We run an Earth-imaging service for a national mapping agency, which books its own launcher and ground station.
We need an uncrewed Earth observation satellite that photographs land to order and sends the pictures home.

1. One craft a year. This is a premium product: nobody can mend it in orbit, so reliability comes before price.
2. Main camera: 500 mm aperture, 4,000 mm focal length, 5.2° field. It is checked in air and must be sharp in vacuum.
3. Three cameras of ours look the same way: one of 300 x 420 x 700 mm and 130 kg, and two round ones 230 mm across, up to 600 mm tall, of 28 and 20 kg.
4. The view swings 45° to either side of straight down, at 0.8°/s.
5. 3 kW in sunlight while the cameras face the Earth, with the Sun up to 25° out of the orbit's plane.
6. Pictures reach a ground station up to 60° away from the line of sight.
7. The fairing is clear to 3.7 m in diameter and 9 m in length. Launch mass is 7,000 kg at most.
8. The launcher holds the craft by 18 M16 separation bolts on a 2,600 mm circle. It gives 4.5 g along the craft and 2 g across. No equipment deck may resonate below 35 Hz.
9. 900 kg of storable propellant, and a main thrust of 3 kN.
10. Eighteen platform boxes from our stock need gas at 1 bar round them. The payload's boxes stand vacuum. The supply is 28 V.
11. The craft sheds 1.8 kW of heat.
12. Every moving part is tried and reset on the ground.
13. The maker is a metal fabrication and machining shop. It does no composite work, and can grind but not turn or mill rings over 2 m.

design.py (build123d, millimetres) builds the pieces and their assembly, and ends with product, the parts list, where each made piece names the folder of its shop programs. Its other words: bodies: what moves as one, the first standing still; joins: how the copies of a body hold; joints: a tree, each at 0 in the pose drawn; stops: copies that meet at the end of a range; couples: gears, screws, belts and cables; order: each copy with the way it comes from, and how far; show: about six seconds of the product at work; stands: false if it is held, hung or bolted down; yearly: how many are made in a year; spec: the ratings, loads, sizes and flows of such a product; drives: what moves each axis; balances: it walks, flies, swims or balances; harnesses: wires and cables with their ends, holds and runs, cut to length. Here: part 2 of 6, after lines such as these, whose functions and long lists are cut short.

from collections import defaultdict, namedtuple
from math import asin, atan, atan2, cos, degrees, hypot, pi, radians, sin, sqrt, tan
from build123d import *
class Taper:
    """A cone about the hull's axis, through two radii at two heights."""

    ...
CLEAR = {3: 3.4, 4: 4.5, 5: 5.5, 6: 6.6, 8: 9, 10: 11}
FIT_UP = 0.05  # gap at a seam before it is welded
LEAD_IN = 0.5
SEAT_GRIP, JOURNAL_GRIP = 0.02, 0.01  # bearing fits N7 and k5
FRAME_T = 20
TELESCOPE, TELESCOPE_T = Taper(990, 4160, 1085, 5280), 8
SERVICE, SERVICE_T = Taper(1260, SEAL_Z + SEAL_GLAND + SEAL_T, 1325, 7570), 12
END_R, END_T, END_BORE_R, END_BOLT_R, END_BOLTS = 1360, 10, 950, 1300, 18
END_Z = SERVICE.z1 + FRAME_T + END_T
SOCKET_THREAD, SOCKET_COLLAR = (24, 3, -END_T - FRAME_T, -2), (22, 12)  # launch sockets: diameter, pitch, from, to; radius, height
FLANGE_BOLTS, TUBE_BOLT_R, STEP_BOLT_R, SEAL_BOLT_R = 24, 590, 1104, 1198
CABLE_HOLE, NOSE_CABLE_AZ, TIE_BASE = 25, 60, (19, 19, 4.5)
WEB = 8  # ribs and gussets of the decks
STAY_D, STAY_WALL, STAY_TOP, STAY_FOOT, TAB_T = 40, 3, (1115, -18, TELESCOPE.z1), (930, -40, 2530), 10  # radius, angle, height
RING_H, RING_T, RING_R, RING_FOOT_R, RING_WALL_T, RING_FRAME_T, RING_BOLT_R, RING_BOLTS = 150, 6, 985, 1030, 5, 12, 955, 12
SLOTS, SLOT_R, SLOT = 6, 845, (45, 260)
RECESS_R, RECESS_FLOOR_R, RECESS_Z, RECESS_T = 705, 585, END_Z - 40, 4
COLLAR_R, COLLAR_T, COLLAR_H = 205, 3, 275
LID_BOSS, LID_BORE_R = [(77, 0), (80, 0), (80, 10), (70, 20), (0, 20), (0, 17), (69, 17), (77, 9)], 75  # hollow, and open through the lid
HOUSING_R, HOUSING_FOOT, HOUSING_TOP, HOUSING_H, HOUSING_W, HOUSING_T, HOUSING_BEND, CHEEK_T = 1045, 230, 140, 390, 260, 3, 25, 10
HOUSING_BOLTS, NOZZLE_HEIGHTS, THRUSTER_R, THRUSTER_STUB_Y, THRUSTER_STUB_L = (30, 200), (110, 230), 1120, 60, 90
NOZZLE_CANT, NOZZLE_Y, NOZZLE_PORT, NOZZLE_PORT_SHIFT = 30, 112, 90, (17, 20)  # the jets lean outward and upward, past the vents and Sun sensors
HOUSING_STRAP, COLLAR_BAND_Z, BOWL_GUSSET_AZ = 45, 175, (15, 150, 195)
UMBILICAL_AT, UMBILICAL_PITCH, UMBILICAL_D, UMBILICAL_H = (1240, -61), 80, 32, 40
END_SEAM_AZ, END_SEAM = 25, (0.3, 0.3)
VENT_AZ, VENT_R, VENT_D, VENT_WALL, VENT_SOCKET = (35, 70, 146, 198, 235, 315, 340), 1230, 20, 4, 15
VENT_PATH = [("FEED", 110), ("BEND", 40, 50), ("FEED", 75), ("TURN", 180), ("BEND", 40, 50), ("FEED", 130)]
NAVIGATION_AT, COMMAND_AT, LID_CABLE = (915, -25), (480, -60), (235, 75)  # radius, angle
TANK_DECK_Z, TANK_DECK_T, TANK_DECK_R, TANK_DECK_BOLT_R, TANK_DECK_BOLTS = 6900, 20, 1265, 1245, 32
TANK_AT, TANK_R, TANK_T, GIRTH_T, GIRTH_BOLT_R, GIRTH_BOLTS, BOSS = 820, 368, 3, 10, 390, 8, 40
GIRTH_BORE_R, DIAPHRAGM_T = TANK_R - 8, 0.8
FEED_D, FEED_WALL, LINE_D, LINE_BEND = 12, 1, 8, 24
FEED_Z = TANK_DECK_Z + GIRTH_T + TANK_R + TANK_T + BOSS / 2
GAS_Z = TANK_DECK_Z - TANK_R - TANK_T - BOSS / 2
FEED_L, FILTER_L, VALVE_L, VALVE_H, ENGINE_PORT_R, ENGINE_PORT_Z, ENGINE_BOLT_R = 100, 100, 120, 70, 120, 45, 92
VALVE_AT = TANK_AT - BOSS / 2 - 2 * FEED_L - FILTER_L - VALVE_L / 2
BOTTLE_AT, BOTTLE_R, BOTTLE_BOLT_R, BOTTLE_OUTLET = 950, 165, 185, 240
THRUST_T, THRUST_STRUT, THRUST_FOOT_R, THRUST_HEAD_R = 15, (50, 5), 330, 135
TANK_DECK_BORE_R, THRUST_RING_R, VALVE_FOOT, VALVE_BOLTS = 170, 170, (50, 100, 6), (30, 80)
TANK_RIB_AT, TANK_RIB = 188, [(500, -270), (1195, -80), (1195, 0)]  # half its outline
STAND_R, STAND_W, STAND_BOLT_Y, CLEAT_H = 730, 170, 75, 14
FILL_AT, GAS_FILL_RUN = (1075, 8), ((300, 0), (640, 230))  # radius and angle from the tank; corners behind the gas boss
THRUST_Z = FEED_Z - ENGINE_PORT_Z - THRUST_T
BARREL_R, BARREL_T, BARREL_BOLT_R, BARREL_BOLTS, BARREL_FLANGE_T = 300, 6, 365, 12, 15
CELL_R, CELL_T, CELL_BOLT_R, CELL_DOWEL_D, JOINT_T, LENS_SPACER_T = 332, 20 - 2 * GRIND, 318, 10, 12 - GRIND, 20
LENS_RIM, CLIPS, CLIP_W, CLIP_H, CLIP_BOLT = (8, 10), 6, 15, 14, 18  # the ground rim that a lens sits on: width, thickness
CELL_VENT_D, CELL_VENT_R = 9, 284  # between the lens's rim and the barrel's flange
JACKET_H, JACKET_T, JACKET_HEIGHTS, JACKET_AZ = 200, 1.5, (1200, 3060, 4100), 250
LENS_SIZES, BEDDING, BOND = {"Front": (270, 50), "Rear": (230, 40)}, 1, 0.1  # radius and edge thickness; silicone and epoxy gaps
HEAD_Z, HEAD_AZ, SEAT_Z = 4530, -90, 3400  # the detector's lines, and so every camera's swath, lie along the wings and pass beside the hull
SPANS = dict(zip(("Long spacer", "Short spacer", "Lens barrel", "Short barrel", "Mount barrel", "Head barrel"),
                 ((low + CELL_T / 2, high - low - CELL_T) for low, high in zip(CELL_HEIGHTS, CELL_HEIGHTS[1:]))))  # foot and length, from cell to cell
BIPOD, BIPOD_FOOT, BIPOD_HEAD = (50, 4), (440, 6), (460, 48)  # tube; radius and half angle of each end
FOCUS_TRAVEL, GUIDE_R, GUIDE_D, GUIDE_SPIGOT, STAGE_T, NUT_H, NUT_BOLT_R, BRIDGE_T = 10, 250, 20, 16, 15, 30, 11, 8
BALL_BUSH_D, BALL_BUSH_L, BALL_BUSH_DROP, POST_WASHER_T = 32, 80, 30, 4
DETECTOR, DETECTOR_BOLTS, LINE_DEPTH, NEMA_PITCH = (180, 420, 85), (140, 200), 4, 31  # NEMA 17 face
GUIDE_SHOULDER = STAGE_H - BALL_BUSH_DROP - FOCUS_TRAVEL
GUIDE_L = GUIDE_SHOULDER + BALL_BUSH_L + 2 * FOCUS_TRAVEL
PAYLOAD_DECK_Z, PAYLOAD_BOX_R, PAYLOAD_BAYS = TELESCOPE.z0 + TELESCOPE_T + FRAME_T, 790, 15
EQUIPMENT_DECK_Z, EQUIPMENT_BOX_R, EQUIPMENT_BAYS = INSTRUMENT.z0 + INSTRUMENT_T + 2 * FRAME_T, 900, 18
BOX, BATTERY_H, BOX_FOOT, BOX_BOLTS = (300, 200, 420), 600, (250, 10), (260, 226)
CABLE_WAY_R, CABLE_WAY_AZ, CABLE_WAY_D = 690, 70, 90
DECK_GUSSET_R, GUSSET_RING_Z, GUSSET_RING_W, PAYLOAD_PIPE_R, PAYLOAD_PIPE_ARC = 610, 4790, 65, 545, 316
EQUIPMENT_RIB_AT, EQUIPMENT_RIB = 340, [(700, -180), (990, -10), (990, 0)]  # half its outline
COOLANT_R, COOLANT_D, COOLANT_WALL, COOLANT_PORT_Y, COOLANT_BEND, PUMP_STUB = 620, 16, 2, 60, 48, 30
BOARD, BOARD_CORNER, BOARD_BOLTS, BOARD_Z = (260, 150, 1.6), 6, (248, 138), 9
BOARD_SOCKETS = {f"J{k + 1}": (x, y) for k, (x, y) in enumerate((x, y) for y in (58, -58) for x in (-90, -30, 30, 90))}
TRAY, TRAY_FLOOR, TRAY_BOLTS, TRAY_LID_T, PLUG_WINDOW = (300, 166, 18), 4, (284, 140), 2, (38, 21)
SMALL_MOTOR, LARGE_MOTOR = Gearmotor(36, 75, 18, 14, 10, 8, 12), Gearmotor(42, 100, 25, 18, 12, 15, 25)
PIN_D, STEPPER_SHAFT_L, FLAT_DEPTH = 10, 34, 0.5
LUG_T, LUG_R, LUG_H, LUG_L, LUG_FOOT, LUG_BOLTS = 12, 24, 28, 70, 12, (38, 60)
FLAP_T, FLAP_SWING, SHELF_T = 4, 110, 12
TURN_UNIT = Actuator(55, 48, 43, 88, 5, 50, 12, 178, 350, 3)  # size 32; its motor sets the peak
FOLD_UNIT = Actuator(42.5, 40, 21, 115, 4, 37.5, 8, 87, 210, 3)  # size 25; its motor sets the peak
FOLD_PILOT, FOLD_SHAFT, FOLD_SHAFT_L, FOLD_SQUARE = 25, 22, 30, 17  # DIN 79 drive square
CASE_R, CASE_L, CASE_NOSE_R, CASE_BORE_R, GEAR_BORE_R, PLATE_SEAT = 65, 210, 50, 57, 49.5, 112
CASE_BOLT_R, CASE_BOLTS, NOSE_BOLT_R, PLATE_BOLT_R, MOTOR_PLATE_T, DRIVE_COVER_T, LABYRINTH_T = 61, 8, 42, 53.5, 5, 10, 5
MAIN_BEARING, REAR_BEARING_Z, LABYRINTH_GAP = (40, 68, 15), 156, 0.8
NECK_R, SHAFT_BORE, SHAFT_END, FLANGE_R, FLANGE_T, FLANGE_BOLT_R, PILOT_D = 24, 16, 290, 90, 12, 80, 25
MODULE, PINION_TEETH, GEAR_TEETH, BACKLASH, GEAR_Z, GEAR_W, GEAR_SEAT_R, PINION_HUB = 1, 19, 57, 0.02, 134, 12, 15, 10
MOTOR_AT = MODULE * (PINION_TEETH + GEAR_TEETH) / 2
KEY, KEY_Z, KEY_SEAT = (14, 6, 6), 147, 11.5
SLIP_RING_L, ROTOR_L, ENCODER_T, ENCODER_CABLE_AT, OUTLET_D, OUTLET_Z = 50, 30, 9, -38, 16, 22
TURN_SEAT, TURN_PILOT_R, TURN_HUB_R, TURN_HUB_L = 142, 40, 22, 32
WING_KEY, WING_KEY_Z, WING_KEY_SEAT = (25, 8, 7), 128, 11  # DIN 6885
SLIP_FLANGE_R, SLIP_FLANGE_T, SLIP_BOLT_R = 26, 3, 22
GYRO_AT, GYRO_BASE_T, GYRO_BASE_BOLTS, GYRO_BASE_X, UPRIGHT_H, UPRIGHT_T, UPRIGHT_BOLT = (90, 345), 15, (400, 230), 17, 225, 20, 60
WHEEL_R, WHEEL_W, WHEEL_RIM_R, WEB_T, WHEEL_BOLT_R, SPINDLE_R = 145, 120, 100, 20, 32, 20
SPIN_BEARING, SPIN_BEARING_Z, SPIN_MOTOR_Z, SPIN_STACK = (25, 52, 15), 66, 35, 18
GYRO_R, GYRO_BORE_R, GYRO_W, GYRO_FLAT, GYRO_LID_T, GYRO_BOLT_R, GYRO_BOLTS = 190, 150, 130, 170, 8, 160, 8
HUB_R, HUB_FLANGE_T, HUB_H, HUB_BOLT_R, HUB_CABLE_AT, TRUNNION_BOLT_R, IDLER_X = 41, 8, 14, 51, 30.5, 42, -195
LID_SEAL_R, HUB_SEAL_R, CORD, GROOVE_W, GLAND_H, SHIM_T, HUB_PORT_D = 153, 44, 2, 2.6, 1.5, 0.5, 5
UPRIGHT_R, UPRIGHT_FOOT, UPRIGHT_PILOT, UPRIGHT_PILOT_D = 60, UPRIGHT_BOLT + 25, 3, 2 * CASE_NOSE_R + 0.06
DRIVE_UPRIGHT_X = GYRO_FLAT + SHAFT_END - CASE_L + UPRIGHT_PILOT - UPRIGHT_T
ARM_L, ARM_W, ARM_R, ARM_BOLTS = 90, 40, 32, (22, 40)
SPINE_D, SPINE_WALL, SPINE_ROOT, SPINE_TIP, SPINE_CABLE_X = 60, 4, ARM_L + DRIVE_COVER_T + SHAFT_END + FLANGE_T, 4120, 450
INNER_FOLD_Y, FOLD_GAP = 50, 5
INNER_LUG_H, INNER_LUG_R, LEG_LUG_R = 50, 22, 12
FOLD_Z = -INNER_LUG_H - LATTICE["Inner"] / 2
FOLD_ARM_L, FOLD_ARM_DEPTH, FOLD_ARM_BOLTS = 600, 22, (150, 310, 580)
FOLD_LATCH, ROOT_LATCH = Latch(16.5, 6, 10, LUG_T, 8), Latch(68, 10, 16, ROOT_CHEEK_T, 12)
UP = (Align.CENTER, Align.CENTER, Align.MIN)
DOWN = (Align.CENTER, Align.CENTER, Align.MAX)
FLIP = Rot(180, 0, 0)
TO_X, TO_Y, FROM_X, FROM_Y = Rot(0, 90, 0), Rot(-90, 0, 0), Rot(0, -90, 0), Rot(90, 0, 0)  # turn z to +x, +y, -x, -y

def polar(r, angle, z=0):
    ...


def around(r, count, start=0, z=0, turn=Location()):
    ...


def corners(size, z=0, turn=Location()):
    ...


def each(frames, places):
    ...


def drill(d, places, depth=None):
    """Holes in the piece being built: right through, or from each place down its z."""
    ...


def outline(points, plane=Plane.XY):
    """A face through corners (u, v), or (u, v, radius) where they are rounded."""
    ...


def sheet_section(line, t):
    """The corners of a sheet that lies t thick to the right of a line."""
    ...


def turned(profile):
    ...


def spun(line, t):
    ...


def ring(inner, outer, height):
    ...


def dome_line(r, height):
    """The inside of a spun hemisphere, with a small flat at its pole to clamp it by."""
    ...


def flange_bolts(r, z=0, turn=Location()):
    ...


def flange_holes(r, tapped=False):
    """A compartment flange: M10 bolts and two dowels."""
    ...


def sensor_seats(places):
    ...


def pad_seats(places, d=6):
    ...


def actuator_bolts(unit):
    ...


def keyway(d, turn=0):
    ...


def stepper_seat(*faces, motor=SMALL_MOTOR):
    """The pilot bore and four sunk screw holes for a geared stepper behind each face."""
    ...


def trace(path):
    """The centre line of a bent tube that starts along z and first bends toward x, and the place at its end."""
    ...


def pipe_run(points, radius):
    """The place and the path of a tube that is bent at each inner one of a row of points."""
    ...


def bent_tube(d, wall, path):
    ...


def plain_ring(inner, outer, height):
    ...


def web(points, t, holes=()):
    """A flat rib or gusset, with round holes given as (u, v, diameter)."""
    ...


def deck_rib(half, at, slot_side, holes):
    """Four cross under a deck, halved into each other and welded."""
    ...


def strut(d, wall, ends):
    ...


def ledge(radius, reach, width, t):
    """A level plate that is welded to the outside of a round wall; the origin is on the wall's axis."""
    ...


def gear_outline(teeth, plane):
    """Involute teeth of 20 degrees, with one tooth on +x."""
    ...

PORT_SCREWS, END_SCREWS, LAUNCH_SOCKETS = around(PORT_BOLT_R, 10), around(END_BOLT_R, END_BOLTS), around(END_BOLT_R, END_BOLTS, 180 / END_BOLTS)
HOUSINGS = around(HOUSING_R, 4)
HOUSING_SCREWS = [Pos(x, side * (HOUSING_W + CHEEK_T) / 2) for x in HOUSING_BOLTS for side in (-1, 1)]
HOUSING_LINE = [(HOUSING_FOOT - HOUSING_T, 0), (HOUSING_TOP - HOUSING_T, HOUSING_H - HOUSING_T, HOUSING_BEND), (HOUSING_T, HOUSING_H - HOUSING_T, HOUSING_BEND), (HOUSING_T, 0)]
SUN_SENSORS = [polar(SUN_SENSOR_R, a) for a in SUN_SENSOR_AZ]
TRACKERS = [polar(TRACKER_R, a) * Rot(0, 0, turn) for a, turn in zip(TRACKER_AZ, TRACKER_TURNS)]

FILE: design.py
RING_SCREWS = around(RING_BOLT_R, RING_BOLTS, 20)
RECESS_H = END_Z + RING_H - RING_T - RECESS_Z
RECESS_LINE = [(COLLAR_R - 10, 0), (RECESS_FLOOR_R, 0, 20), (RECESS_R, RECESS_H, 12), (RECESS_R + 50, RECESS_H)]
VENT_CAP = [(VENT_D / 2 + FIT_UP, 0), (13, 0), (16, 8), (16, 54), (10, 60), (5, 60), (5, VENT_SOCKET), (VENT_D / 2 + FIT_UP, VENT_SOCKET)]
PADS, UMBILICAL = [*TRACKERS, polar(*COMMAND_AT)], polar(*UMBILICAL_AT)
UMBILICAL_SOCKETS, UMBILICAL_SCREWS = list(GridLocations(0, UMBILICAL_PITCH, 1, 4)), around(UMBILICAL_PITCH, 2, 90)
LAUNCH_SOCKET = [(0, SOCKET_THREAD[2]), (SOCKET_THREAD[0] / 2 - 2, SOCKET_THREAD[2]), (SOCKET_THREAD[0] / 2, SOCKET_THREAD[2] + 2), (SOCKET_THREAD[0] / 2, 0), (SOCKET_COLLAR[0], 0),
                 SOCKET_COLLAR, (14, SOCKET_COLLAR[1]), (12, SOCKET_COLLAR[1] + 4), (0, SOCKET_COLLAR[1] + 4)]


def make_end_plate():
    with BuildPart() as plate:
        ring(END_BORE_R, END_R, END_T)
        drill(CLEAR[10], END_SCREWS)
        drill(SOCKET_THREAD[0] + 1, LAUNCH_SOCKETS)
        drill(16, each(around(0, 4), FILL_VALVES))
        drill(UMBILICAL_D + 1, each([UMBILICAL], UMBILICAL_SOCKETS))
        drill(CLEAR[5], each([UMBILICAL], UMBILICAL_SCREWS))
        drill(CLEAR[5], each(HOUSINGS, HOUSING_SCREWS))
        drill(VENT_D + 2 * FIT_UP, [polar(VENT_R, a) for a in VENT_AZ])
        sensor_seats(around(THRUSTER_R, 4) + SUN_SENSORS)
        drill(20, each(around(THRUSTER_R, 4), around(THRUSTER_STUB_Y, 2, 90)))
        with Locations(*around((RING_FOOT_R + END_R) / 2, 4, END_SEAM_AZ, END_T)):
            Box(END_R - RING_FOOT_R, *END_SEAM, align=DOWN, mode=Mode.SUBTRACT)  # seams
    return plate.part


def make_launch_socket():
    """Screwed through the end plate into the end frame. A foot of the launcher's adapter sits on its cone, held by an M16 separation bolt."""
    with BuildPart() as socket:
        turned(LAUNCH_SOCKET)
        drill(16, [Pos(0, 0, LAUNCH_SOCKET[-1][1])], 24)
        drill(4, around(SOCKET_COLLAR[0] - 4, 2))  # for a pin spanner
    return socket.part


def make_ring_foot():
    return plain_ring(RING_R - 20, RING_FOOT_R, RING_FRAME_T)


def make_ring_wall():
    return plain_ring(RING_R - RING_WALL_T, RING_R, RING_H - RING_T - 2 * RING_FRAME_T)


def make_ring_frame():
    with BuildPart() as frame:
        ring(RING_BOLT_R - 15, RING_R, RING_FRAME_T)
        drill(5, RING_SCREWS)
    return frame.part


def make_slotted_ring():
    with BuildPart() as plate:
        ring(RECESS_R, RING_R, RING_T)
        with BuildSketch():
            with PolarLocations(SLOT_R, SLOTS, 30):
                RectangleRounded(*SLOT, 8)
        extrude(amount=RING_T, mode=Mode.SUBTRACT)
        drill(CLEAR[5], RING_SCREWS)
        sensor_seats([polar(*NAVIGATION_AT)])
    return plate.part


def make_recess_bowl():
    with BuildPart() as bowl:
        spun(RECESS_LINE, RECESS_T)
        pad_seats(PADS, CLEAR[6])
        drill(CABLE_HOLE, [polar(*LID_CABLE)])
    return bowl.part


def make_engine_collar():
    return plain_ring(COLLAR_R - COLLAR_T, COLLAR_R, COLLAR_H)


def make_collar_band():
    return plain_ring(COLLAR_R + FIT_UP, COLLAR_R + 8, WEB)


def make_bowl_gusset():
    wall = Taper(RECESS_FLOOR_R, 0, RECESS_R, RECESS_H)
    return web([(RECESS_FLOOR_R - 55, 0), (RECESS_FLOOR_R - 15, 0), *((wall.r(z, -2 * FIT_UP), z) for z in (15, 150)), (wall.r(150) - 15, 150)], TAB_T)


def make_lid_boss():
    with BuildPart() as boss:
        turned(LID_BOSS)
    return boss.part


def make_thruster_hood():
    with BuildPart() as hood:
        extrude(outline(sheet_section(HOUSING_LINE, HOUSING_T)), HOUSING_W / 2, both=True)
    return hood.part


def make_hood_strap():
    with BuildPart() as strap:
        Box(HOUSING_STRAP, HOUSING_W, HOUSING_T, align=(Align.MAX, Align.CENTER, Align.MIN))
    return strap.part


def make_thruster_cheek():
    with BuildPart() as cheek:
        extrude(outline([(0, 0), (HOUSING_FOOT, 0), (HOUSING_TOP, HOUSING_H, HOUSING_BEND + HOUSING_T), (0, HOUSING_H, HOUSING_BEND + HOUSING_T)]), CHEEK_T / 2, both=True)
        drill(NOZZLE_PORT, [Pos(THRUSTER_R - HOUSING_R, z) * Pos(*NOZZLE_PORT_SHIFT) for z in NOZZLE_HEIGHTS])
        drill(5, [Pos(x, 0) * FROM_Y for x in HOUSING_BOLTS], 12)
    return cheek.part


def make_vent_pipe():
    return bent_tube(VENT_D, VENT_WALL, VENT_PATH)


def make_vent_cap():
    with BuildPart() as cap:
        turned(VENT_CAP)
    return cap.part


# ======== Propulsion

TANKS, BOTTLES = around(TANK_AT, 4, 45), around(BOTTLE_AT, 4)  # fuel and oxidiser alternate, so each thruster block has both beside it
GIRTH_SCREWS, BOTTLE_SCREWS = around(GIRTH_BOLT_R, GIRTH_BOLTS, 22.5), around(BOTTLE_BOLT_R, 4, 45)
TANK_DECK_SCREWS = around(TANK_DECK_BOLT_R, TANK_DECK_BOLTS, 180 / TANK_DECK_BOLTS)
WING_TRAYS, VALVE_BOX_AT = around(560, 2), polar(560, 90)
VALVE_SCREWS, CLEAT_SCREWS = corners(VALVE_BOLTS), [Pos(side * STAND_BOLT_Y, 0) * TO_Y for side in (-1, 1)]
TANK_LINE = [(FEED_D / 2 - FEED_WALL, 0), *dome_line(TANK_R, TANK_R)]
DIAPHRAGM_R = GIRTH_BORE_R - DIAPHRAGM_T - FIT_UP
DIAPHRAGM_LINE = [(0, 0), *dome_line(DIAPHRAGM_R, DIAPHRAGM_R + GIRTH_T)]
THRUST_ENDS = polar(THRUST_FOOT_R, 0, TANK_DECK_Z), polar(THRUST_HEAD_R, 0, THRUST_Z)
GAS_RUN = TANKS[0].position - BOTTLES[0].position
GAS_PATH = [("FEED", GAS_RUN.length - BOSS / 2 - LINE_BEND), ("BEND", 90, LINE_BEND), ("FEED", TANK_DECK_Z - BOTTLE_OUTLET - GAS_Z - LINE_BEND)]
ENGINE_PIPE_L = VALVE_AT - VALVE_L / 2 - ENGINE_PORT_R
GAS_PORT = Pos(TANKS[0].position) * polar(0, degrees(atan2(-GAS_RUN.Y, -GAS_RUN.X)), GAS_Z)
FILL_VALVES = [Pos(p.position.X, p.position.Y) for p in (polar(FILL_AT[0], 45 + FILL_AT[1]), GAS_PORT * Pos(-GAS_FILL_RUN[-1][0], 0))]
FILL_Z, FILL_CROSS_Z = END_Z - THRUSTER_STUB_L, FEED_Z + 90
FILL_RUNS = [pipe_run([(place * Pos(0, 0, z)).position for place, z in points], bend) for points, bend in (
    ([(TANKS[0], FEED_Z + BOSS / 2), (TANKS[0], FILL_CROSS_Z), (FILL_VALVES[0], FILL_CROSS_Z), (FILL_VALVES[0], FILL_Z)], 3 * FEED_D),
    ([*((GAS_PORT * Pos(-x, 0), z) for x, z in ((BOSS / 2, 0), *GAS_FILL_RUN)), (FILL_VALVES[1], FILL_Z)], LINE_BEND))]


def thruster_path(hand):
    """From a side port of a latch valve, out between two tanks, and up to a thruster block."""
    across, corner = VALVE_AT - THRUSTER_STUB_Y * sqrt(2), LINE_BEND * tan(radians(22.5))
    return [("FEED", across - VALVE_L / 2 - corner), ("BEND", 45, LINE_BEND), ("FEED", THRUSTER_R - (VALVE_AT + across) / sqrt(2) - corner - LINE_BEND),
            ("TURN", -90 * hand), ("BEND", 90, LINE_BEND), ("FEED", END_Z - THRUSTER_STUB_L - FEED_Z - LINE_BEND)]


def make_tank_ledge():
    with BuildPart() as frame:
        ring(TANK_DECK_BOLT_R - 25, SERVICE.r(TANK_DECK_Z - TANK_DECK_T - FRAME_T, -SERVICE_T - FIT_UP), FRAME_T)
        drill(10, TANK_DECK_SCREWS)
    return frame.part


def make_tank_deck():
    with BuildPart() as deck:
        ring(TANK_DECK_BORE_R, TANK_DECK_R, TANK_DECK_T)
        drill(2 * (TANK_R + 10), TANKS)
        drill(2 * (BOTTLE_R + 5), BOTTLES)
        drill(CLEAR[10], TANK_DECK_SCREWS)
        drill(8, each(TANKS, GIRTH_SCREWS) + each(BOTTLES, BOTTLE_SCREWS))
        drill(5, each([*WING_TRAYS, VALVE_BOX_AT], corners(TRAY_BOLTS)))
        drill(LINE_D + 0.2, each(around(0, 4), FILL_VALVES[1:]))
    return deck.part


def tank_rib(slot_side):
    return deck_rib(TANK_RIB, TANK_RIB_AT, slot_side, [(90, -135, 120), (320, -135, 140), (520, -130, 130), (720, -105, 90)])


def make_tank_rib():
    return tank_rib(-1)


def make_tank_cross_rib():
    return tank_rib(1)


def make_tank_dome():
    with BuildPart() as dome:
        spun(TANK_LINE, TANK_T)
    return dome.part


def make_tank_diaphragm():
    """Keeps the helium from the outlet in weightlessness, and rolls over into the other dome as the tank empties."""
    with BuildPart() as diaphragm:
        spun(DIAPHRAGM_LINE, DIAPHRAGM_T)
    return diaphragm.part


def make_girth_ring():
    with BuildPart() as girth:
        ring(GIRTH_BORE_R, GIRTH_BOLT_R + 15, GIRTH_T)
        drill(CLEAR[8], GIRTH_SCREWS)
    return girth.part


def tank_boss(port, count):
    with BuildPart() as boss:
        Box(BOSS, BOSS, BOSS)
        Hole(FEED_D / 2 - FEED_WALL)
        drill(port - 2 * FEED_WALL, around(BOSS / 2, count, turn=TO_X), BOSS / 2)
    return boss.part


def make_outlet_boss():
    return tank_boss(FEED_D - 1, 1)


def make_gas_boss():
    return tank_boss(LINE_D, 2)


def make_feed_pipe():
    return plain_ring(FEED_D / 2 - FEED_WALL, FEED_D / 2, FEED_L)


def make_engine_pipe():
    return plain_ring(FEED_D / 2 - FEED_WALL, FEED_D / 2, ENGINE_PIPE_L)


def make_gas_pipe():
    return bent_tube(LINE_D, FEED_WALL, GAS_PATH)


def make_fill_pipe():
    return bent_tube(FEED_D, FEED_WALL, FILL_RUNS[0][1])


def make_gas_fill_pipe():
    return bent_tube(LINE_D, FEED_WALL, FILL_RUNS[1][1])


def make_left_thruster_pipe():
    return bent_tube(LINE_D, FEED_WALL, thruster_path(1))


def make_right_thruster_pipe():
    return bent_tube(LINE_D, FEED_WALL, thruster_path(-1))


def make_thrust_strut():
    return strut(*THRUST_STRUT, THRUST_ENDS)


def make_thrust_ring():
    """Carries the engine, and a latch valve on each arm."""
    with BuildPart() as plate:
        with Locations(Rot(0, 0, -45), Rot(0, 0, 45)):
            Box(2 * VALVE_AT + VALVE_FOOT[0], VALVE_FOOT[1], THRUST_T, align=UP)
        ring(50, THRUST_RING_R, THRUST_T)
        drill(CLEAR[10], around(ENGINE_BOLT_R, 4))
        drill(6, each(around(VALVE_AT, 4, 45), VALVE_SCREWS))
    return plate.part


def make_pipe_stand():
    height = FEED_Z - LINE_D / 2 - TANK_DECK_Z
    with BuildPart() as stand:
        with BuildSketch():
            with Locations((0, -height / 2)):
                Rectangle(STAND_W, height)
                RectangleRounded(STAND_W - 70, height - 90, 20, mode=Mode.SUBTRACT)
        extrude(amount=TAB_T / 2, both=True)
        drill(5, CLEAT_SCREWS, 13)
    return stand.part


def make_pipe_cleat():
    """Holds a thruster block's two pipes down on their stand, in a wrap of PTFE tape."""
    with BuildPart() as cleat:
        with BuildSketch():
            Rectangle(STAND_W, CLEAT_H, align=(Align.CENTER, Align.MIN))
            with GridLocations(2 * THRUSTER_STUB_Y, 0, 2, 1):
                SlotOverall(2 * (LINE_D + FIT_UP), LINE_D + 0.2, rotation=90, mode=Mode.SUBTRACT)
        extrude(amount=TAB_T / 2, both=True)
        drill(CLEAR[5], CLEAT_SCREWS)
    return cleat.part


# ======== Telescope

BIPOD_ENDS = [(polar(BIPOD_FOOT[0], side * BIPOD_FOOT[1], SEAT_Z), polar(BIPOD_HEAD[0], side * BIPOD_HEAD[1], PAYLOAD_DECK_Z - FRAME_T)) for side in (-1, 1)]
BARREL_SCREWS, GUIDES = around(BARREL_BOLT_R, BARREL_BOLTS), around(GUIDE_R, 3)
PAYLOAD_BAYS_AT = around(PAYLOAD_BOX_R, PAYLOAD_BAYS, NOSE_CABLE_AZ)
CELL_SCREWS, CELL_DOWELS = around(CELL_BOLT_R, BARREL_BOLTS), around(CELL_BOLT_R, 2, 180 / BARREL_BOLTS)
GUIDE_RUN_R, GUIDE_SPIGOT_R = GUIDE_D / 2 - 0.01, GUIDE_SPIGOT / 2 - 0.01
GUIDE_POST = [(0, 2 - CELL_T), (GUIDE_SPIGOT / 2 - 1, 2 - CELL_T), (GUIDE_SPIGOT_R, 3 - CELL_T), (GUIDE_SPIGOT_R, 0), (14, 0), (14, GUIDE_SHOULDER), (GUIDE_RUN_R, GUIDE_SHOULDER),
              (GUIDE_RUN_R, GUIDE_L - 1), (GUIDE_D / 2 - 1, GUIDE_L), (0, GUIDE_L)]
PAYLOAD_PIPE_LEG = [("FEED", 3 * COOLANT_D), ("BEND", 90, COOLANT_BEND), ("FEED", 2 * COOLANT_D)]
PAYLOAD_PIPE_PATH = [*PAYLOAD_PIPE_LEG, ("TURN", -90), ("BEND", PAYLOAD_PIPE_ARC, PAYLOAD_PIPE_R), ("TURN", 90), *PAYLOAD_PIPE_LEG[::-1]]
PAYLOAD_PIPE_AT = polar(PAYLOAD_PIPE_R, NOSE_CABLE_AZ + 180 - PAYLOAD_PIPE_ARC / 2, COOLANT_D / 2) * Plane.ZX.location * trace(PAYLOAD_PIPE_LEG)[1].inverse()


def cell_holes(d=CLEAR[8]):
    """Each joint of the barrel: ground faces set tilt and spacing, two reamed dowels the centre."""
    drill(d, CELL_SCREWS)
    drill(CELL_DOWEL_D, CELL_DOWELS)


def clip_screws(size):
    return around(LENS_SIZES[size][0] + CLIP_BOLT, CLIPS)


def make_payload_deck():
    with BuildPart() as deck:
        ring(BIPOD_HEAD[0] - 45, TELESCOPE.r0 - 30, FRAME_T)
        flange_holes(TUBE_BOLT_R)
        drill(5, each(PAYLOAD_BAYS_AT[:1], corners(TRAY_BOLTS)))
        drill(8, each(PAYLOAD_BAYS_AT[1:], corners(BOX_BOLTS)))
    return deck.part


def make_deck_gusset():
    """Stands between two boxes, and hangs the tube's flange on the shell's wall."""
    low, top = ((TELESCOPE.r(z, -TELESCOPE_T - FIT_UP), z) for z in (PAYLOAD_DECK_Z + 30, GUSSET_RING_Z))
    points = [(DECK_GUSSET_R, PAYLOAD_DECK_Z), (TELESCOPE.r0 - 30, PAYLOAD_DECK_Z), low, top, (top[0] - GUSSET_RING_W, top[1]), (DECK_GUSSET_R, PAYLOAD_DECK_Z + 40)]
    return web(points, WEB, [(860, PAYLOAD_DECK_Z + 150, 140)])


def make_gusset_ring():
    wall = TELESCOPE.r(GUSSET_RING_Z, -TELESCOPE_T - FIT_UP)
    return plain_ring(wall - GUSSET_RING_W, wall, WEB)


def make_payload_pipe():
    return bent_tube(COOLANT_D, COOLANT_WALL, PAYLOAD_PIPE_PATH)


def make_bipod_strut():
    return strut(*BIPOD, BIPOD_ENDS[0])


def make_seat_ring():
    with BuildPart() as seat:
        ring(CELL_R + 13, BIPOD_FOOT[0] + 40, FRAME_T)
        drill(10, BARREL_SCREWS)
    return seat.part


def barrel(name):
    return plain_ring(BARREL_R - BARREL_T, BARREL_R, SPANS[name][1] - 2 * JOINT_T)


def make_lens_barrel():
    return barrel("Lens barrel")


def make_short_barrel():
    return barrel("Short barrel")


def make_mount_barrel():
    return barrel("Mount barrel")


def make_head_barrel():
    return barrel("Head barrel")


def joint_flange(d):
    """A barrel's two flanges are ground parallel within 0.02, and drilled, after welding."""
    with BuildPart() as flange:
        ring(BARREL_R - BARREL_T - 4, CELL_R, JOINT_T)
        cell_holes(d)
    return flange.part


def make_tapped_flange():
    return joint_flange(8)


def make_plain_flange():
    return joint_flange(CLEAR[8])


def lens_spacer(name):
    ring(CELL_BOLT_R - LENS_SPACER_T / 2, CELL_BOLT_R + LENS_SPACER_T / 2, SPANS[name][1])


def make_long_spacer():
    with BuildPart() as spacer:
        lens_spacer("Long spacer")
        drill(CELL_DOWEL_D, CELL_DOWELS)
        drill(8, each([FLIP, Pos(0, 0, SPANS["Long spacer"][1])], CELL_SCREWS), 22)
    return spacer.part


def make_short_spacer():
    with BuildPart() as spacer:
        lens_spacer("Short spacer")
        cell_holes()
    return spacer.part


def make_barrel_flange():
    with BuildPart() as flange:
        ring(BARREL_R + FIT_UP, BARREL_BOLT_R + 22, BARREL_FLANGE_T)
        drill(CLEAR[10], BARREL_SCREWS)
        drill(16, [polar(CELL_BOLT_R, JACKET_AZ)])  # heater leads
    return flange.part


def lens_cell(size):
    """The lens's rim lies on its ground face. The lens is centred on the dowels within 0.02, and then bedded in silicone."""
    with BuildPart() as cell:
        Cylinder(CELL_R, CELL_T)
        Hole(LENS_SIZES[size][0] + BEDDING)
        cell_holes()
        drill(6, clip_screws(size))
        drill(CELL_VENT_D, around(CELL_VENT_R, CLIPS, 180 / CLIPS))  # the air between the lenses leaves here during launch
    return cell.part


def make_front_cell():
    return lens_cell("Front")


def make_rear_cell():
    return lens_cell("Rear")


def make_lens_clip():
    toe, step, under = BEDDING - CLIP_BOLT, LENS_RIM[0] + 2 - CLIP_BOLT, LENS_RIM[1] + BOND
    with BuildPart() as clip:
        extrude(outline([(step, 0), (8, 0), (8, CLIP_H), (toe, CLIP_H), (toe, under), (step, under)]), CLIP_W / 2, both=True)
        drill(CLEAR[6], [TO_Y])
    return clip.part

def make_barrel_head():
    with BuildPart() as head:
        with BuildSketch():
            Circle(CELL_R)
            RectangleRounded(DETECTOR[0] - 60, DETECTOR[1] - 30, 20, rotation=HEAD_AZ, mode=Mode.SUBTRACT)
        extrude(amount=CELL_T / 2, both=True)
        cell_holes()
        drill(GUIDE_SPIGOT, each([Rot(0, 0, HEAD_AZ)], GUIDES))
    return head.part


def make_guide_post():
    with BuildPart() as post:
        turned(GUIDE_POST)
        drill(8, [Pos(0, 0, GUIDE_POST[0][1]) * FLIP, Pos(0, 0, GUIDE_L)], 17)
    return post.part


def make_post_washer():
    return plain_ring(CLEAR[8] / 2, 14, POST_WASHER_T)


def guide_plate(t):
    extrude(outline([(*tuple(place.position)[:2], 30) for place in around(GUIDE_R + 60, 3)]), t)


def make_focus_stage():
    """Titanium, like the head. Its ball bushes are bonded while they stand on the posts, and so take up their spacing."""
    with BuildPart() as stage:
        guide_plate(STAGE_T)
        Hole(5)
        drill(BALL_BUSH_D + 2 * BOND, GUIDES)
        drill(CLEAR[6], corners(DETECTOR_BOLTS))
        drill(3, around(NUT_BOLT_R, 4))
    return stage.part


def make_focus_bridge():
    with BuildPart() as bridge:
        guide_plate(BRIDGE_T)
        Hole(22.2 / 2)  # NEMA 17 pilot
        drill(CLEAR[8], GUIDES)
        drill(CLEAR[3], corners((NEMA_PITCH, NEMA_PITCH)))
    return bridge.part


# ======== Equipment deck and drive electronics

EQUIPMENT_BAYS_AT = around(EQUIPMENT_BOX_R, EQUIPMENT_BAYS)
GYROS = [Rot(0, 0, 90 * k) * Pos(*GYRO_AT) for k in range(4)]
GYRO_FEET = each([Pos(GYRO_BASE_X, 0)], corners(GYRO_BASE_BOLTS))
UPRIGHT_SCREWS = [Pos(x, side * UPRIGHT_BOLT) for x in (IDLER_X - UPRIGHT_T / 2, DRIVE_UPRIGHT_X + UPRIGHT_T / 2) for side in (-1, 1)]
COOLANT_PORT_X = EQUIPMENT_BOX_R - BOX[0] / 2 - PUMP_STUB
COOLANT_BEND_X = sqrt(hypot(COOLANT_R + COOLANT_BEND, 2 * COOLANT_D) ** 2 - (COOLANT_PORT_Y + COOLANT_BEND) ** 2)
COOLANT_GAP = degrees(atan2(COOLANT_PORT_Y + COOLANT_BEND, COOLANT_BEND_X) + atan2(2 * COOLANT_D, COOLANT_R + COOLANT_BEND))
COOLANT_LEG = [("FEED", COOLANT_PORT_X - COOLANT_BEND_X), ("BEND", 90 - COOLANT_GAP, COOLANT_BEND), ("FEED", 2 * COOLANT_D), ("TURN", 180)]
COOLANT_PATH = [*COOLANT_LEG, ("BEND", 360 - 2 * COOLANT_GAP, COOLANT_R), *COOLANT_LEG[::-1]]
BOARD_SCREWS = [*corners(BOARD_BOLTS), *around(BOARD_BOLTS[1] / 2, 2, 90)]


def make_equipment_deck():
    with BuildPart() as deck:
        Cylinder(STEP_BOLT_R + 23, FRAME_T, align=UP)
        drill(CLEAR[10], flange_bolts(STEP_BOLT_R))
        drill(8, each(EQUIPMENT_BAYS_AT, corners(BOX_BOLTS)))
        drill(10, each(GYROS, GYRO_FEET))
        drill(22, each(GYROS, UPRIGHT_SCREWS))  # room for the screw heads under each cradle
        drill(5, corners(TRAY_BOLTS))
        drill(CABLE_WAY_D, around(CABLE_WAY_R, 4, CABLE_WAY_AZ))
    return deck.part


def make_coolant_pipe():
    return bent_tube(COOLANT_D, COOLANT_WALL, COOLANT_PATH)


def equipment_rib(slot_side):
    return deck_rib(EQUIPMENT_RIB, EQUIPMENT_RIB_AT, slot_side, [(x, -85, 80) for x in (75, 225, 460, 610)])


def make_equipment_rib():
    return equipment_rib(-1)


def make_equipment_cross_rib():
    return equipment_rib(1)


def make_drive_board():
    with BuildPart() as board:
        with BuildSketch():
            RectangleRounded(*BOARD[:2], BOARD_CORNER)
        extrude(amount=BOARD[2])
        drill(3.2, BOARD_SCREWS)
    return board.part


def make_board_tray():
    with BuildPart() as tray:
        Box(*TRAY, align=UP)
        fillet(tray.edges().filter_by(Axis.Z), 6)
        with BuildSketch(Plane.XY.offset(BOARD_Z)):
            RectangleRounded(BOARD[0] + 4, BOARD[1] + 4, 7)
        extrude(amount=TRAY[2], mode=Mode.SUBTRACT)
        with BuildSketch(Plane.XY.offset(TRAY_FLOOR)) as well:
            Rectangle(BOARD[0] + 4, BOARD[1] + 4)
            with Locations(*(Pos(p.position.X * 1.03, p.position.Y * 1.05) for p in BOARD_SCREWS)):
                RectangleRounded(18, 18, 3, mode=Mode.SUBTRACT)  # pads under the board's screws
            offset(amount=-6.5)
            offset(amount=6.5)
        extrude(well.sketch, BOARD_Z - TRAY_FLOOR, mode=Mode.SUBTRACT)
        drill(3, BOARD_SCREWS)
        drill(CLEAR[5], corners(TRAY_BOLTS))
    return tray.part


def make_tray_lid():
    with BuildPart() as lid:
        with BuildSketch():
            RectangleRounded(*TRAY[:2], 6)
            with Locations(*BOARD_SOCKETS.values()):
                RectangleRounded(*PLUG_WINDOW, 3, mode=Mode.SUBTRACT)  # D-sub 9 plugs
        extrude(amount=TRAY_LID_T)
        drill(CLEAR[5], corners(TRAY_BOLTS))
    return lid.part


# ======== Rotary drives: the thick fitting of each boom, and each gyro's gimbal

SEAT_R, JOURNAL_R = (MAIN_BEARING[1] - SEAT_GRIP) / 2, (MAIN_BEARING[0] + JOURNAL_GRIP) / 2
FRONT_BEARING_Z = CASE_L - MAIN_BEARING[2]
CASE_SCREWS, NOSE_SCREWS, PLATE_SCREWS = around(CASE_BOLT_R, CASE_BOLTS, 22.5), around(NOSE_BOLT_R, 4, 45), around(PLATE_BOLT_R, 4, 45)
FLANGE_SCREWS = around(FLANGE_BOLT_R, 6, 30)
SLIP_SCREWS = around(SLIP_BOLT_R, 3)
CASE_WALL = [(CASE_BORE_R, LEAD_IN), (CASE_BORE_R + LEAD_IN, 0), (CASE_R, 0), (CASE_R, 165), (CASE_NOSE_R, FRONT_BEARING_Z), (CASE_NOSE_R, CASE_L),
             (SEAT_R + LEAD_IN, CASE_L), (SEAT_R, CASE_L - LEAD_IN), (SEAT_R, FRONT_BEARING_Z), (SEAT_R - 4, FRONT_BEARING_Z),
             (SEAT_R - 4, REAR_BEARING_Z + MAIN_BEARING[2]), (SEAT_R, REAR_BEARING_Z + MAIN_BEARING[2]), (SEAT_R, REAR_BEARING_Z + LEAD_IN), (SEAT_R + LEAD_IN, REAR_BEARING_Z)]
DRIVE_CASE, WING_CASE = ([*CASE_WALL, (r, REAR_BEARING_Z), (r, seat), (CASE_BORE_R, seat)] for r, seat in ((GEAR_BORE_R, PLATE_SEAT), (TURN_PILOT_R, TURN_SEAT)))
LOCK_NUT_T, SHAFT_THREAD = 9, (25, 1.5, GEAR_Z - 11, GEAR_Z + 4)  # KMK 5 lock nut: diameter, pitch, from, to
WING_NUT_T, WING_THREAD = 11, (40, 1.5, TURN_SEAT + 1, REAR_BEARING_Z + 4)  # KMK 8
SHAFT_TAIL_R = 11
SHAFT_NOSE = [(JOURNAL_R, CASE_L), (NECK_R, CASE_L), (NECK_R, SHAFT_END - FLANGE_T - 8),
              (NECK_R + 8, SHAFT_END - FLANGE_T), (FLANGE_R, SHAFT_END - FLANGE_T), (FLANGE_R, SHAFT_END), (PILOT_D / 2 - 0.02, SHAFT_END),
              (PILOT_D / 2 - 0.02, SHAFT_END + 3 - LEAD_IN), (PILOT_D / 2 - LEAD_IN, SHAFT_END + 3), (SHAFT_BORE / 2, SHAFT_END + 3)]
DRIVE_SHAFT = [(SHAFT_BORE / 2, PLATE_SEAT + 1), (SHAFT_TAIL_R - LEAD_IN, PLATE_SEAT + 1), (SHAFT_TAIL_R, PLATE_SEAT + 1 + LEAD_IN), (SHAFT_TAIL_R, SHAFT_THREAD[2]),
               (SHAFT_THREAD[0] / 2, SHAFT_THREAD[2] + SHAFT_THREAD[1]), (SHAFT_THREAD[0] / 2, SHAFT_THREAD[3]), (GEAR_SEAT_R - LEAD_IN, SHAFT_THREAD[3]),
               (GEAR_SEAT_R - 0.015, SHAFT_THREAD[3] + LEAD_IN), (GEAR_SEAT_R - 0.015, REAR_BEARING_Z + 1), (JOURNAL_R - LEAD_IN, REAR_BEARING_Z + 1),
               (JOURNAL_R, REAR_BEARING_Z + 1 + LEAD_IN), *SHAFT_NOSE]
WING_SHAFT = [(SHAFT_BORE / 2, PLATE_SEAT + 1), (GEAR_SEAT_R - LEAD_IN, PLATE_SEAT + 1), (GEAR_SEAT_R - 0.015, PLATE_SEAT + 1 + LEAD_IN), (GEAR_SEAT_R - 0.015, WING_THREAD[2]),
              (JOURNAL_R - WING_THREAD[1], WING_THREAD[2]), (JOURNAL_R, WING_THREAD[2] + WING_THREAD[1]), *SHAFT_NOSE]
DRIVE_COVER = [(0, -DRIVE_COVER_T), (CASE_R, -DRIVE_COVER_T), (CASE_R, 0), (CASE_BORE_R - 0.03, 0), (CASE_BORE_R - 0.03, 3 - LEAD_IN), (CASE_BORE_R - LEAD_IN, 3), (0, 3)]
GEAR_L = REAR_BEARING_Z - GEAR_Z
GEAR_BLANK = [(GEAR_SEAT_R, 0), (MODULE * (GEAR_TEETH / 2 + 1), 0), (MODULE * (GEAR_TEETH / 2 + 1), GEAR_W), (NECK_R, GEAR_W), (NECK_R, GEAR_L),
              (GEAR_SEAT_R + LEAD_IN, GEAR_L), (GEAR_SEAT_R, GEAR_L - LEAD_IN)]
PINION_BLANK = [(SMALL_MOTOR.shaft / 2, -PINION_HUB), (8, -PINION_HUB), (8, -1), (MODULE * (PINION_TEETH / 2 + 1), -1), (MODULE * (PINION_TEETH / 2 + 1), GEAR_W + 1), (SMALL_MOTOR.shaft / 2, GEAR_W + 1)]
PINION_SCREW = Pos(0, -8, -(PINION_HUB + 1) / 2) * FROM_Y
OUTLET = Pos(-CASE_R, 0, OUTLET_Z) * FROM_X
NECK_CABLE = Pos(NECK_R, 0, SHAFT_END - FLANGE_T - 24) * TO_X


def drive_case(profile, seat, screws, thread, depth):
    with BuildPart() as case:
        turned(profile)
        drill(4, [place * FLIP for place in CASE_SCREWS], 10)
        drill(thread, each([Pos(0, 0, seat) * FLIP], screws), depth)
        drill(6, each([Pos(0, 0, CASE_L)], NOSE_SCREWS), 15)
        drill(OUTLET_D, [OUTLET], 12)
    return case.part


def make_drive_case():
    return drive_case(DRIVE_CASE, PLATE_SEAT, PLATE_SCREWS, 3, 7)


def make_wing_case():
    return drive_case(WING_CASE, TURN_SEAT, actuator_bolts(TURN_UNIT), TURN_UNIT.bolt, 14)


def key_seat(key, floor, z):
    with BuildSketch(Plane(Pos(floor, 0, z) * TO_X)) as slot:
        SlotOverall(*key[:2])
    extrude(slot.sketch, key[2], mode=Mode.SUBTRACT)


def make_drive_shaft():
    with BuildPart() as shaft:
        turned(DRIVE_SHAFT)
        key_seat(KEY, KEY_SEAT, KEY_Z)
        drill(CLEAR[8], FLANGE_SCREWS)
        drill(14, [NECK_CABLE], NECK_R)
    return shaft.part


def make_wing_shaft():
    with BuildPart() as shaft:
        turned(WING_SHAFT)
        key_seat(WING_KEY, WING_KEY_SEAT, WING_KEY_Z)
        drill(CLEAR[8], FLANGE_SCREWS)
    return shaft.part


def make_drive_gear():
    with BuildPart() as gear:
        turned(GEAR_BLANK)
        extrude(gear_outline(GEAR_TEETH, Plane.XY), GEAR_L, mode=Mode.INTERSECT)
        Box(KEY_SEAT + KEY[2] + 0.3, KEY[1], GEAR_L, align=(Align.MIN, Align.CENTER, Align.MIN), mode=Mode.SUBTRACT)
    return gear.part


def make_pinion():
    with BuildPart() as pinion:
        turned(PINION_BLANK)
        extrude(gear_outline(PINION_TEETH, Plane.XY), GEAR_L, both=True, mode=Mode.INTERSECT)
        keyway(SMALL_MOTOR.shaft)
        drill(3, [PINION_SCREW], 6)
    return pinion.part


def make_motor_plate():
    with BuildPart() as plate:
        Cylinder(CASE_BORE_R - 0.1, MOTOR_PLATE_T, align=DOWN)
        stepper_seat(Pos(MOTOR_AT, 0))
        stepper_seat(Pos(0, 0))
        drill(CLEAR[3], PLATE_SCREWS)
        drill(12, [Pos(ENCODER_CABLE_AT, 0)])
    return plate.part


def make_drive_cover():
    with BuildPart() as cover:
        turned(DRIVE_COVER)
        drill(CLEAR[4], CASE_SCREWS)
        drill(CLEAR[8], corners(ARM_BOLTS))
    return cover.part


def make_labyrinth_ring():
    with BuildPart() as seal:
        ring(NECK_R + LABYRINTH_GAP, CASE_NOSE_R, LABYRINTH_T)
        drill(CLEAR[6], NOSE_SCREWS)
    return seal.part


# ======== Control moment gyro: the wheel spins about z and the gimbal turns about x

WHEEL_SCREWS, HUB_SCREWS, TRUNNION_SCREWS = around(WHEEL_BOLT_R, 4), around(HUB_BOLT_R, 4, 45), around(TRUNNION_BOLT_R, 4, 45)
SPIN_SEAT_R, SPIN_JOURNAL_R = (SPIN_BEARING[1] - SEAT_GRIP) / 2, (SPIN_BEARING[0] + JOURNAL_GRIP) / 2
GYRO_SCREWS = around(GYRO_BOLT_R, GYRO_BOLTS, 22.5)
GIMBAL_DRIVE = Plane((GYRO_FLAT + SHAFT_END, 0, 0), x_dir=(0, 1, 0), z_dir=(-1, 0, 0)).location
GIMBAL_SCREWS = [place for place in FLANGE_SCREWS if abs(place.position.Y) < GYRO_W / 2]
TRUNNION_SEAT = Pos(-GYRO_FLAT, 0) * FROM_X
HALF_WHEEL = [(SPINDLE_R + 0.015, WEB_T / 2 - 1), (SPINDLE_R + 1, WEB_T / 2), (WHEEL_RIM_R - 8, WEB_T / 2), (WHEEL_RIM_R, WEB_T / 2 + 8), (WHEEL_RIM_R, WHEEL_W / 2),
              (WHEEL_R - 2, WHEEL_W / 2), (WHEEL_R, WHEEL_W / 2 - 2)]
FLYWHEEL = [*((r, -z) for r, z in HALF_WHEEL), *HALF_WHEEL[::-1]]
SPINDLE_END = [(SPINDLE_R, SPIN_BEARING_Z - 4), (16, SPIN_BEARING_Z), (SPIN_JOURNAL_R, SPIN_BEARING_Z), (SPIN_JOURNAL_R, SPIN_BEARING_Z + SPIN_BEARING[2] - 1),
               (SPIN_JOURNAL_R - 1, SPIN_BEARING_Z + SPIN_BEARING[2]), (0, SPIN_BEARING_Z + SPIN_BEARING[2])]
SPINDLE = [*((r, -z) for r, z in SPINDLE_END[::-1]), (SPINDLE_R, WEB_T / 2), (WHEEL_BOLT_R + 10, WEB_T / 2), (WHEEL_BOLT_R + 10, WEB_T / 2 + FLANGE_T),
           (SPINDLE_R, WEB_T / 2 + FLANGE_T), *SPINDLE_END]
HUB_Z = GYRO_W / 2 + GYRO_LID_T
GYRO_HUB = [(35.5, SPIN_MOTOR_Z - 2), (HUB_R - 1, SPIN_MOTOR_Z - 2), (HUB_R - 0.02, SPIN_MOTOR_Z - 1), (HUB_R - 0.02, HUB_Z + SHIM_T), (HUB_BOLT_R + 9, HUB_Z + SHIM_T),
            (HUB_BOLT_R + 9, HUB_Z + HUB_FLANGE_T), (HUB_R, HUB_Z + HUB_FLANGE_T), (HUB_R, HUB_Z + HUB_H), (0, HUB_Z + HUB_H), (0, HUB_Z + HUB_H - 4), (22, HUB_Z + HUB_H - 4),
            (22, SPIN_BEARING_Z + SPIN_BEARING[2]), (SPIN_SEAT_R, SPIN_BEARING_Z + SPIN_BEARING[2]), (SPIN_SEAT_R, SPIN_BEARING_Z - 3),
            (SPIN_SEAT_R + 1, SPIN_BEARING_Z - 4), (33.5, SPIN_BEARING_Z - 4), (33.5, SPIN_MOTOR_Z + SPIN_STACK), (35.03, SPIN_MOTOR_Z + SPIN_STACK), (35.03, SPIN_MOTOR_Z - 1.5)]
TRUNNION_L = -IDLER_X - GYRO_FLAT
TRUNNION = [(0, -3), (PILOT_D / 2 - LEAD_IN, -3), (PILOT_D / 2 - 0.02, LEAD_IN - 3), (PILOT_D / 2 - 0.02, 0), (TRUNNION_BOLT_R + 12, 0), (TRUNNION_BOLT_R + 12, FLANGE_T),
            (16, FLANGE_T), (16, TRUNNION_L), (SPIN_JOURNAL_R, TRUNNION_L), (SPIN_JOURNAL_R, TRUNNION_L + SPIN_BEARING[2]),
            (SPIN_JOURNAL_R - 1, TRUNNION_L + SPIN_BEARING[2] + 1), (0, TRUNNION_L + SPIN_BEARING[2] + 1)]


def lead_in(d, places):
    with Locations(*places):
        Cone(d / 2, d / 2 + LEAD_IN, LEAD_IN, align=DOWN, mode=Mode.SUBTRACT)


def make_flywheel():  # it is balanced on its spindle; the drillings for that are left out
    with BuildPart() as wheel:
        turned(FLYWHEEL)
        drill(8, WHEEL_SCREWS)
    return wheel.part


def make_spindle():
    with BuildPart() as spindle:
        turned(SPINDLE)
        drill(CLEAR[8], WHEEL_SCREWS)
    return spindle.part


def make_gyro_hub():
    with BuildPart() as hub:
        turned(GYRO_HUB)
        drill(CLEAR[5], HUB_SCREWS)
        drill(HUB_PORT_D, [Pos(HUB_CABLE_AT, 0)])  # potted motor leads in one hub, the pump-down tube in the other
    return hub.part


def make_hub_shim():
    """Chosen to preload the wheel's bearings with 200 N once the case is evacuated."""
    with BuildPart() as shim:
        ring(HUB_SEAL_R + CORD, HUB_BOLT_R + 9, SHIM_T)
        drill(CLEAR[5], HUB_SCREWS)
    return shim.part


def seal_groove(radius, face, depth):
    add(face * FLIP * plain_ring(radius - GROOVE_W / 2, radius + GROOVE_W / 2, depth), mode=Mode.SUBTRACT)


def make_gyro_case():
    flats = around(GYRO_FLAT, 2, turn=TO_X)
    with BuildPart() as case:
        ring(GYRO_BORE_R, GYRO_R, GYRO_W / 2)
        mirror(about=Plane.XY)
        Box(2 * GYRO_FLAT, 3 * GYRO_R, GYRO_W, mode=Mode.INTERSECT)
        drill(PILOT_D, flats, 4)
        lead_in(PILOT_D, flats)
        for side in (Location(), FLIP):
            seal_groove(LID_SEAL_R, side * Pos(0, 0, GYRO_W / 2), GLAND_H)
        drill(6, each([side * Pos(0, 0, GYRO_W / 2) for side in (Location(), FLIP)], GYRO_SCREWS), 14)
        drill(8, each([GIMBAL_DRIVE * Pos(0, 0, SHAFT_END) * FLIP], GIMBAL_SCREWS) + each([TRUNNION_SEAT], TRUNNION_SCREWS), 16)
    return case.part


def make_gyro_lid():
    with BuildPart() as lid:
        Cylinder(GYRO_FLAT - 1, GYRO_LID_T, align=UP)
        Cylinder(GYRO_BORE_R - 0.04, 3, align=DOWN)
        Hole(HUB_R)
        drill(CLEAR[6], GYRO_SCREWS)
        drill(5, each([Pos(0, 0, GYRO_LID_T)], HUB_SCREWS), 7.3)
        seal_groove(HUB_SEAL_R, Pos(0, 0, GYRO_LID_T), GLAND_H - SHIM_T)
    return lid.part


def make_trunnion():
    with BuildPart() as trunnion:
        turned(TRUNNION)
        drill(CLEAR[8], TRUNNION_SCREWS)
    return trunnion.part


def upright():
    """Its foot is milled in the same set-up as its seat, so that both ends of a gimbal stand equally high."""
    half = [(UPRIGHT_FOOT, -UPRIGHT_H), (UPRIGHT_FOOT, 30 - UPRIGHT_H, 20), (UPRIGHT_R, -80, 60), (UPRIGHT_R, UPRIGHT_R, UPRIGHT_R - 2)]
    extrude(outline([*half, *((-x, *rest) for x, *rest in half[::-1])]), UPRIGHT_T)
    drill(70, [Pos(0, -140)])
    drill(10, [Pos(side * UPRIGHT_BOLT, -UPRIGHT_H, UPRIGHT_T / 2) * FROM_Y for side in (-1, 1)], 23)


def make_drive_upright():
    with BuildPart() as plate:
        upright()
        Hole(NECK_R + LABYRINTH_GAP)  # labyrinth round the shaft
        drill(UPRIGHT_PILOT_D, [FLIP], UPRIGHT_PILOT)  # centres the drive's nose
        drill(CLEAR[6], NOSE_SCREWS)
    return plate.part


def make_idler_upright():
    with BuildPart() as plate:
        upright()
        Hole(SPIN_BEARING[1] / 2 - 4)
        drill(2 * SPIN_SEAT_R, [Pos(0, 0, UPRIGHT_T)], SPIN_BEARING[2])
    return plate.part


def make_gyro_base():
    with BuildPart() as base:
        with BuildSketch():
            with Locations((GYRO_BASE_X, 0)):
                RectangleRounded(490, 260, 15)
                RectangleRounded(300, 160, 30, mode=Mode.SUBTRACT)
        extrude(amount=GYRO_BASE_T)
        drill(CLEAR[10], GYRO_FEET + UPRIGHT_SCREWS)
    return base.part


# ======== Hinge lugs: z is the hinge's axis, and the foot lies along x at y = LUG_H

LUG_SCREWS = [Pos(x, LUG_H - LUG_FOOT) * FROM_Y for x in LUG_BOLTS]
INNER_LUG_SCREWS = each([Pos(0, INNER_LUG_H - LUG_H)], LUG_SCREWS)
FOLD_ARM_SCREWS = [Pos(x, INNER_LUG_H - depth) * FROM_Y for x, depth in zip(FOLD_ARM_BOLTS, (FOLD_ARM_DEPTH, FOLD_ARM_DEPTH, LUG_FOOT))]
LUG_FACES = [Pos(0, 0, LUG_T / 2), FLIP * Pos(0, 0, LUG_T / 2)]
COLLAR_EARS = [Pos(side * INNER_FOLD_Y, FOLD_Z) for side in (-1, 1)]
LUG_LATCH = Pos(0, -FOLD_LATCH.r)


def lug():
    Cylinder(LUG_R, LUG_T)
    extrude(outline([(0, 0), (21, -11), (29, LUG_H - LUG_FOOT, 4), (LUG_L, LUG_H - LUG_FOOT), (LUG_L, LUG_H), (6, LUG_H), (-10, 21.5)]), LUG_T / 2, both=True)
    drill(CLEAR[6], LUG_SCREWS, LUG_FOOT)


def make_motor_lug():
    with BuildPart() as part:
        lug()
        stepper_seat(*LUG_FACES, motor=LARGE_MOTOR)  # sunk on both faces, so that it serves either hand
    return part.part


def make_drive_lug():
    with BuildPart() as part:
        lug()
        Hole(LARGE_MOTOR.shaft / 2)
        keyway(LARGE_MOTOR.shaft, 90)
        drill(5, [Pos(0, -LUG_R) * FROM_Y], LUG_R)
    return part.part


def make_pin_lug():
    with BuildPart() as part:
        lug()
        Hole(8 / 2)
        drill(FOLD_LATCH.thread, [LUG_LATCH])
    return part.part


def make_bush_lug():
    with BuildPart() as part:
        lug()
        Hole(PIN_D / 2 + 1)
        drill(FOLD_LATCH.pin, [LUG_LATCH])
    return part.part


def slim_lug(r, height, screws):
    Cylinder(r, LUG_T)
    extrude(outline([(-6, 4), (r - 4, -6), (27, height - LUG_FOOT, 4), (LUG_L, height - LUG_FOOT), (LUG_L, height), (18, height)]), LUG_T / 2, both=True)
    drill(CLEAR[6], screws, LUG_FOOT)
    Hole(PIN_D / 2 + 1)


def make_inner_lug():
    with BuildPart() as part:
        slim_lug(INNER_LUG_R, INNER_LUG_H, INNER_LUG_SCREWS)
        drill(FOLD_LATCH.pin, [LUG_LATCH])
    return part.part


def make_leg_lug():
    with BuildPart() as part:
        slim_lug(LEG_LUG_R, LUG_H, LUG_SCREWS)
    return part.part


def make_fold_arm():
    """Leads the actuator's torque far out along the inner panel's first rib."""
    (first, second, _), deep, shallow = FOLD_ARM_BOLTS, INNER_LUG_H - FOLD_ARM_DEPTH, INNER_LUG_H - LUG_FOOT
    underside = [(9, -22), (first - 20, deep, 40), (second + 20, deep), (FOLD_ARM_L - 130, shallow), (FOLD_ARM_L, shallow)]
    with BuildPart() as arm:
        Cylinder(LUG_R, LUG_T)
        extrude(outline([*underside, (FOLD_ARM_L, INNER_LUG_H), (30, INNER_LUG_H), (-14, 19)]), LUG_T / 2, both=True)
        Box(FOLD_SQUARE, FOLD_SQUARE, LUG_T, mode=Mode.SUBTRACT)
        drill(26, [Pos(50, 24)])
        drill(5, [Pos(0, -LUG_R) * FROM_Y], LUG_R)
        drill(CLEAR[6], FOLD_ARM_SCREWS, FOLD_ARM_DEPTH)
    return arm.part


def collar(rim, neck):
    """A ring round the spine, with a neck out to each inner fold."""
    with BuildSketch() as plate:
        Circle(SPINE_D / 2 + rim)
        for ear in COLLAR_EARS:
            SlotCenterPoint(ear.position / 2, ear.position, neck)
        Circle(SPINE_D / 2 + 2 * FIT_UP, mode=Mode.SUBTRACT)
    extrude(plate.sketch, LUG_T / 2, both=True)


def make_motor_collar():
    with BuildPart() as part:
        collar(10, 50)
        with Locations(*COLLAR_EARS):
            Cylinder(FOLD_UNIT.r, LUG_T)
        drill(FOLD_PILOT, COLLAR_EARS)
        drill(FOLD_UNIT.bolt, each(COLLAR_EARS, actuator_bolts(FOLD_UNIT)))
    return part.part


def make_pin_collar():
    with BuildPart() as part:
        collar(7, 14)
        with BuildSketch():
            with Locations(*COLLAR_EARS):
                SlotCenterPoint(LUG_LATCH.position / 2, LUG_LATCH.position, 20)
        extrude(amount=LUG_T / 2, both=True)
        drill(8, COLLAR_EARS)
        drill(FOLD_LATCH.thread, each(COLLAR_EARS, [LUG_LATCH]))
    return part.part


def lug_holes(hinge_r, stations, shift=0):
    return [Pos(hinge_r - x, y + shift) for y in stations for x in LUG_BOLTS]


def hinge_shelf(radius, hinge_r, stations):
    with BuildPart() as shelf:
        ledge(radius, hinge_r - FOLD_GAP, 2 * stations[-1] + 50, SHELF_T)
        drill(6, lug_holes(hinge_r, stations))
    return shelf.part
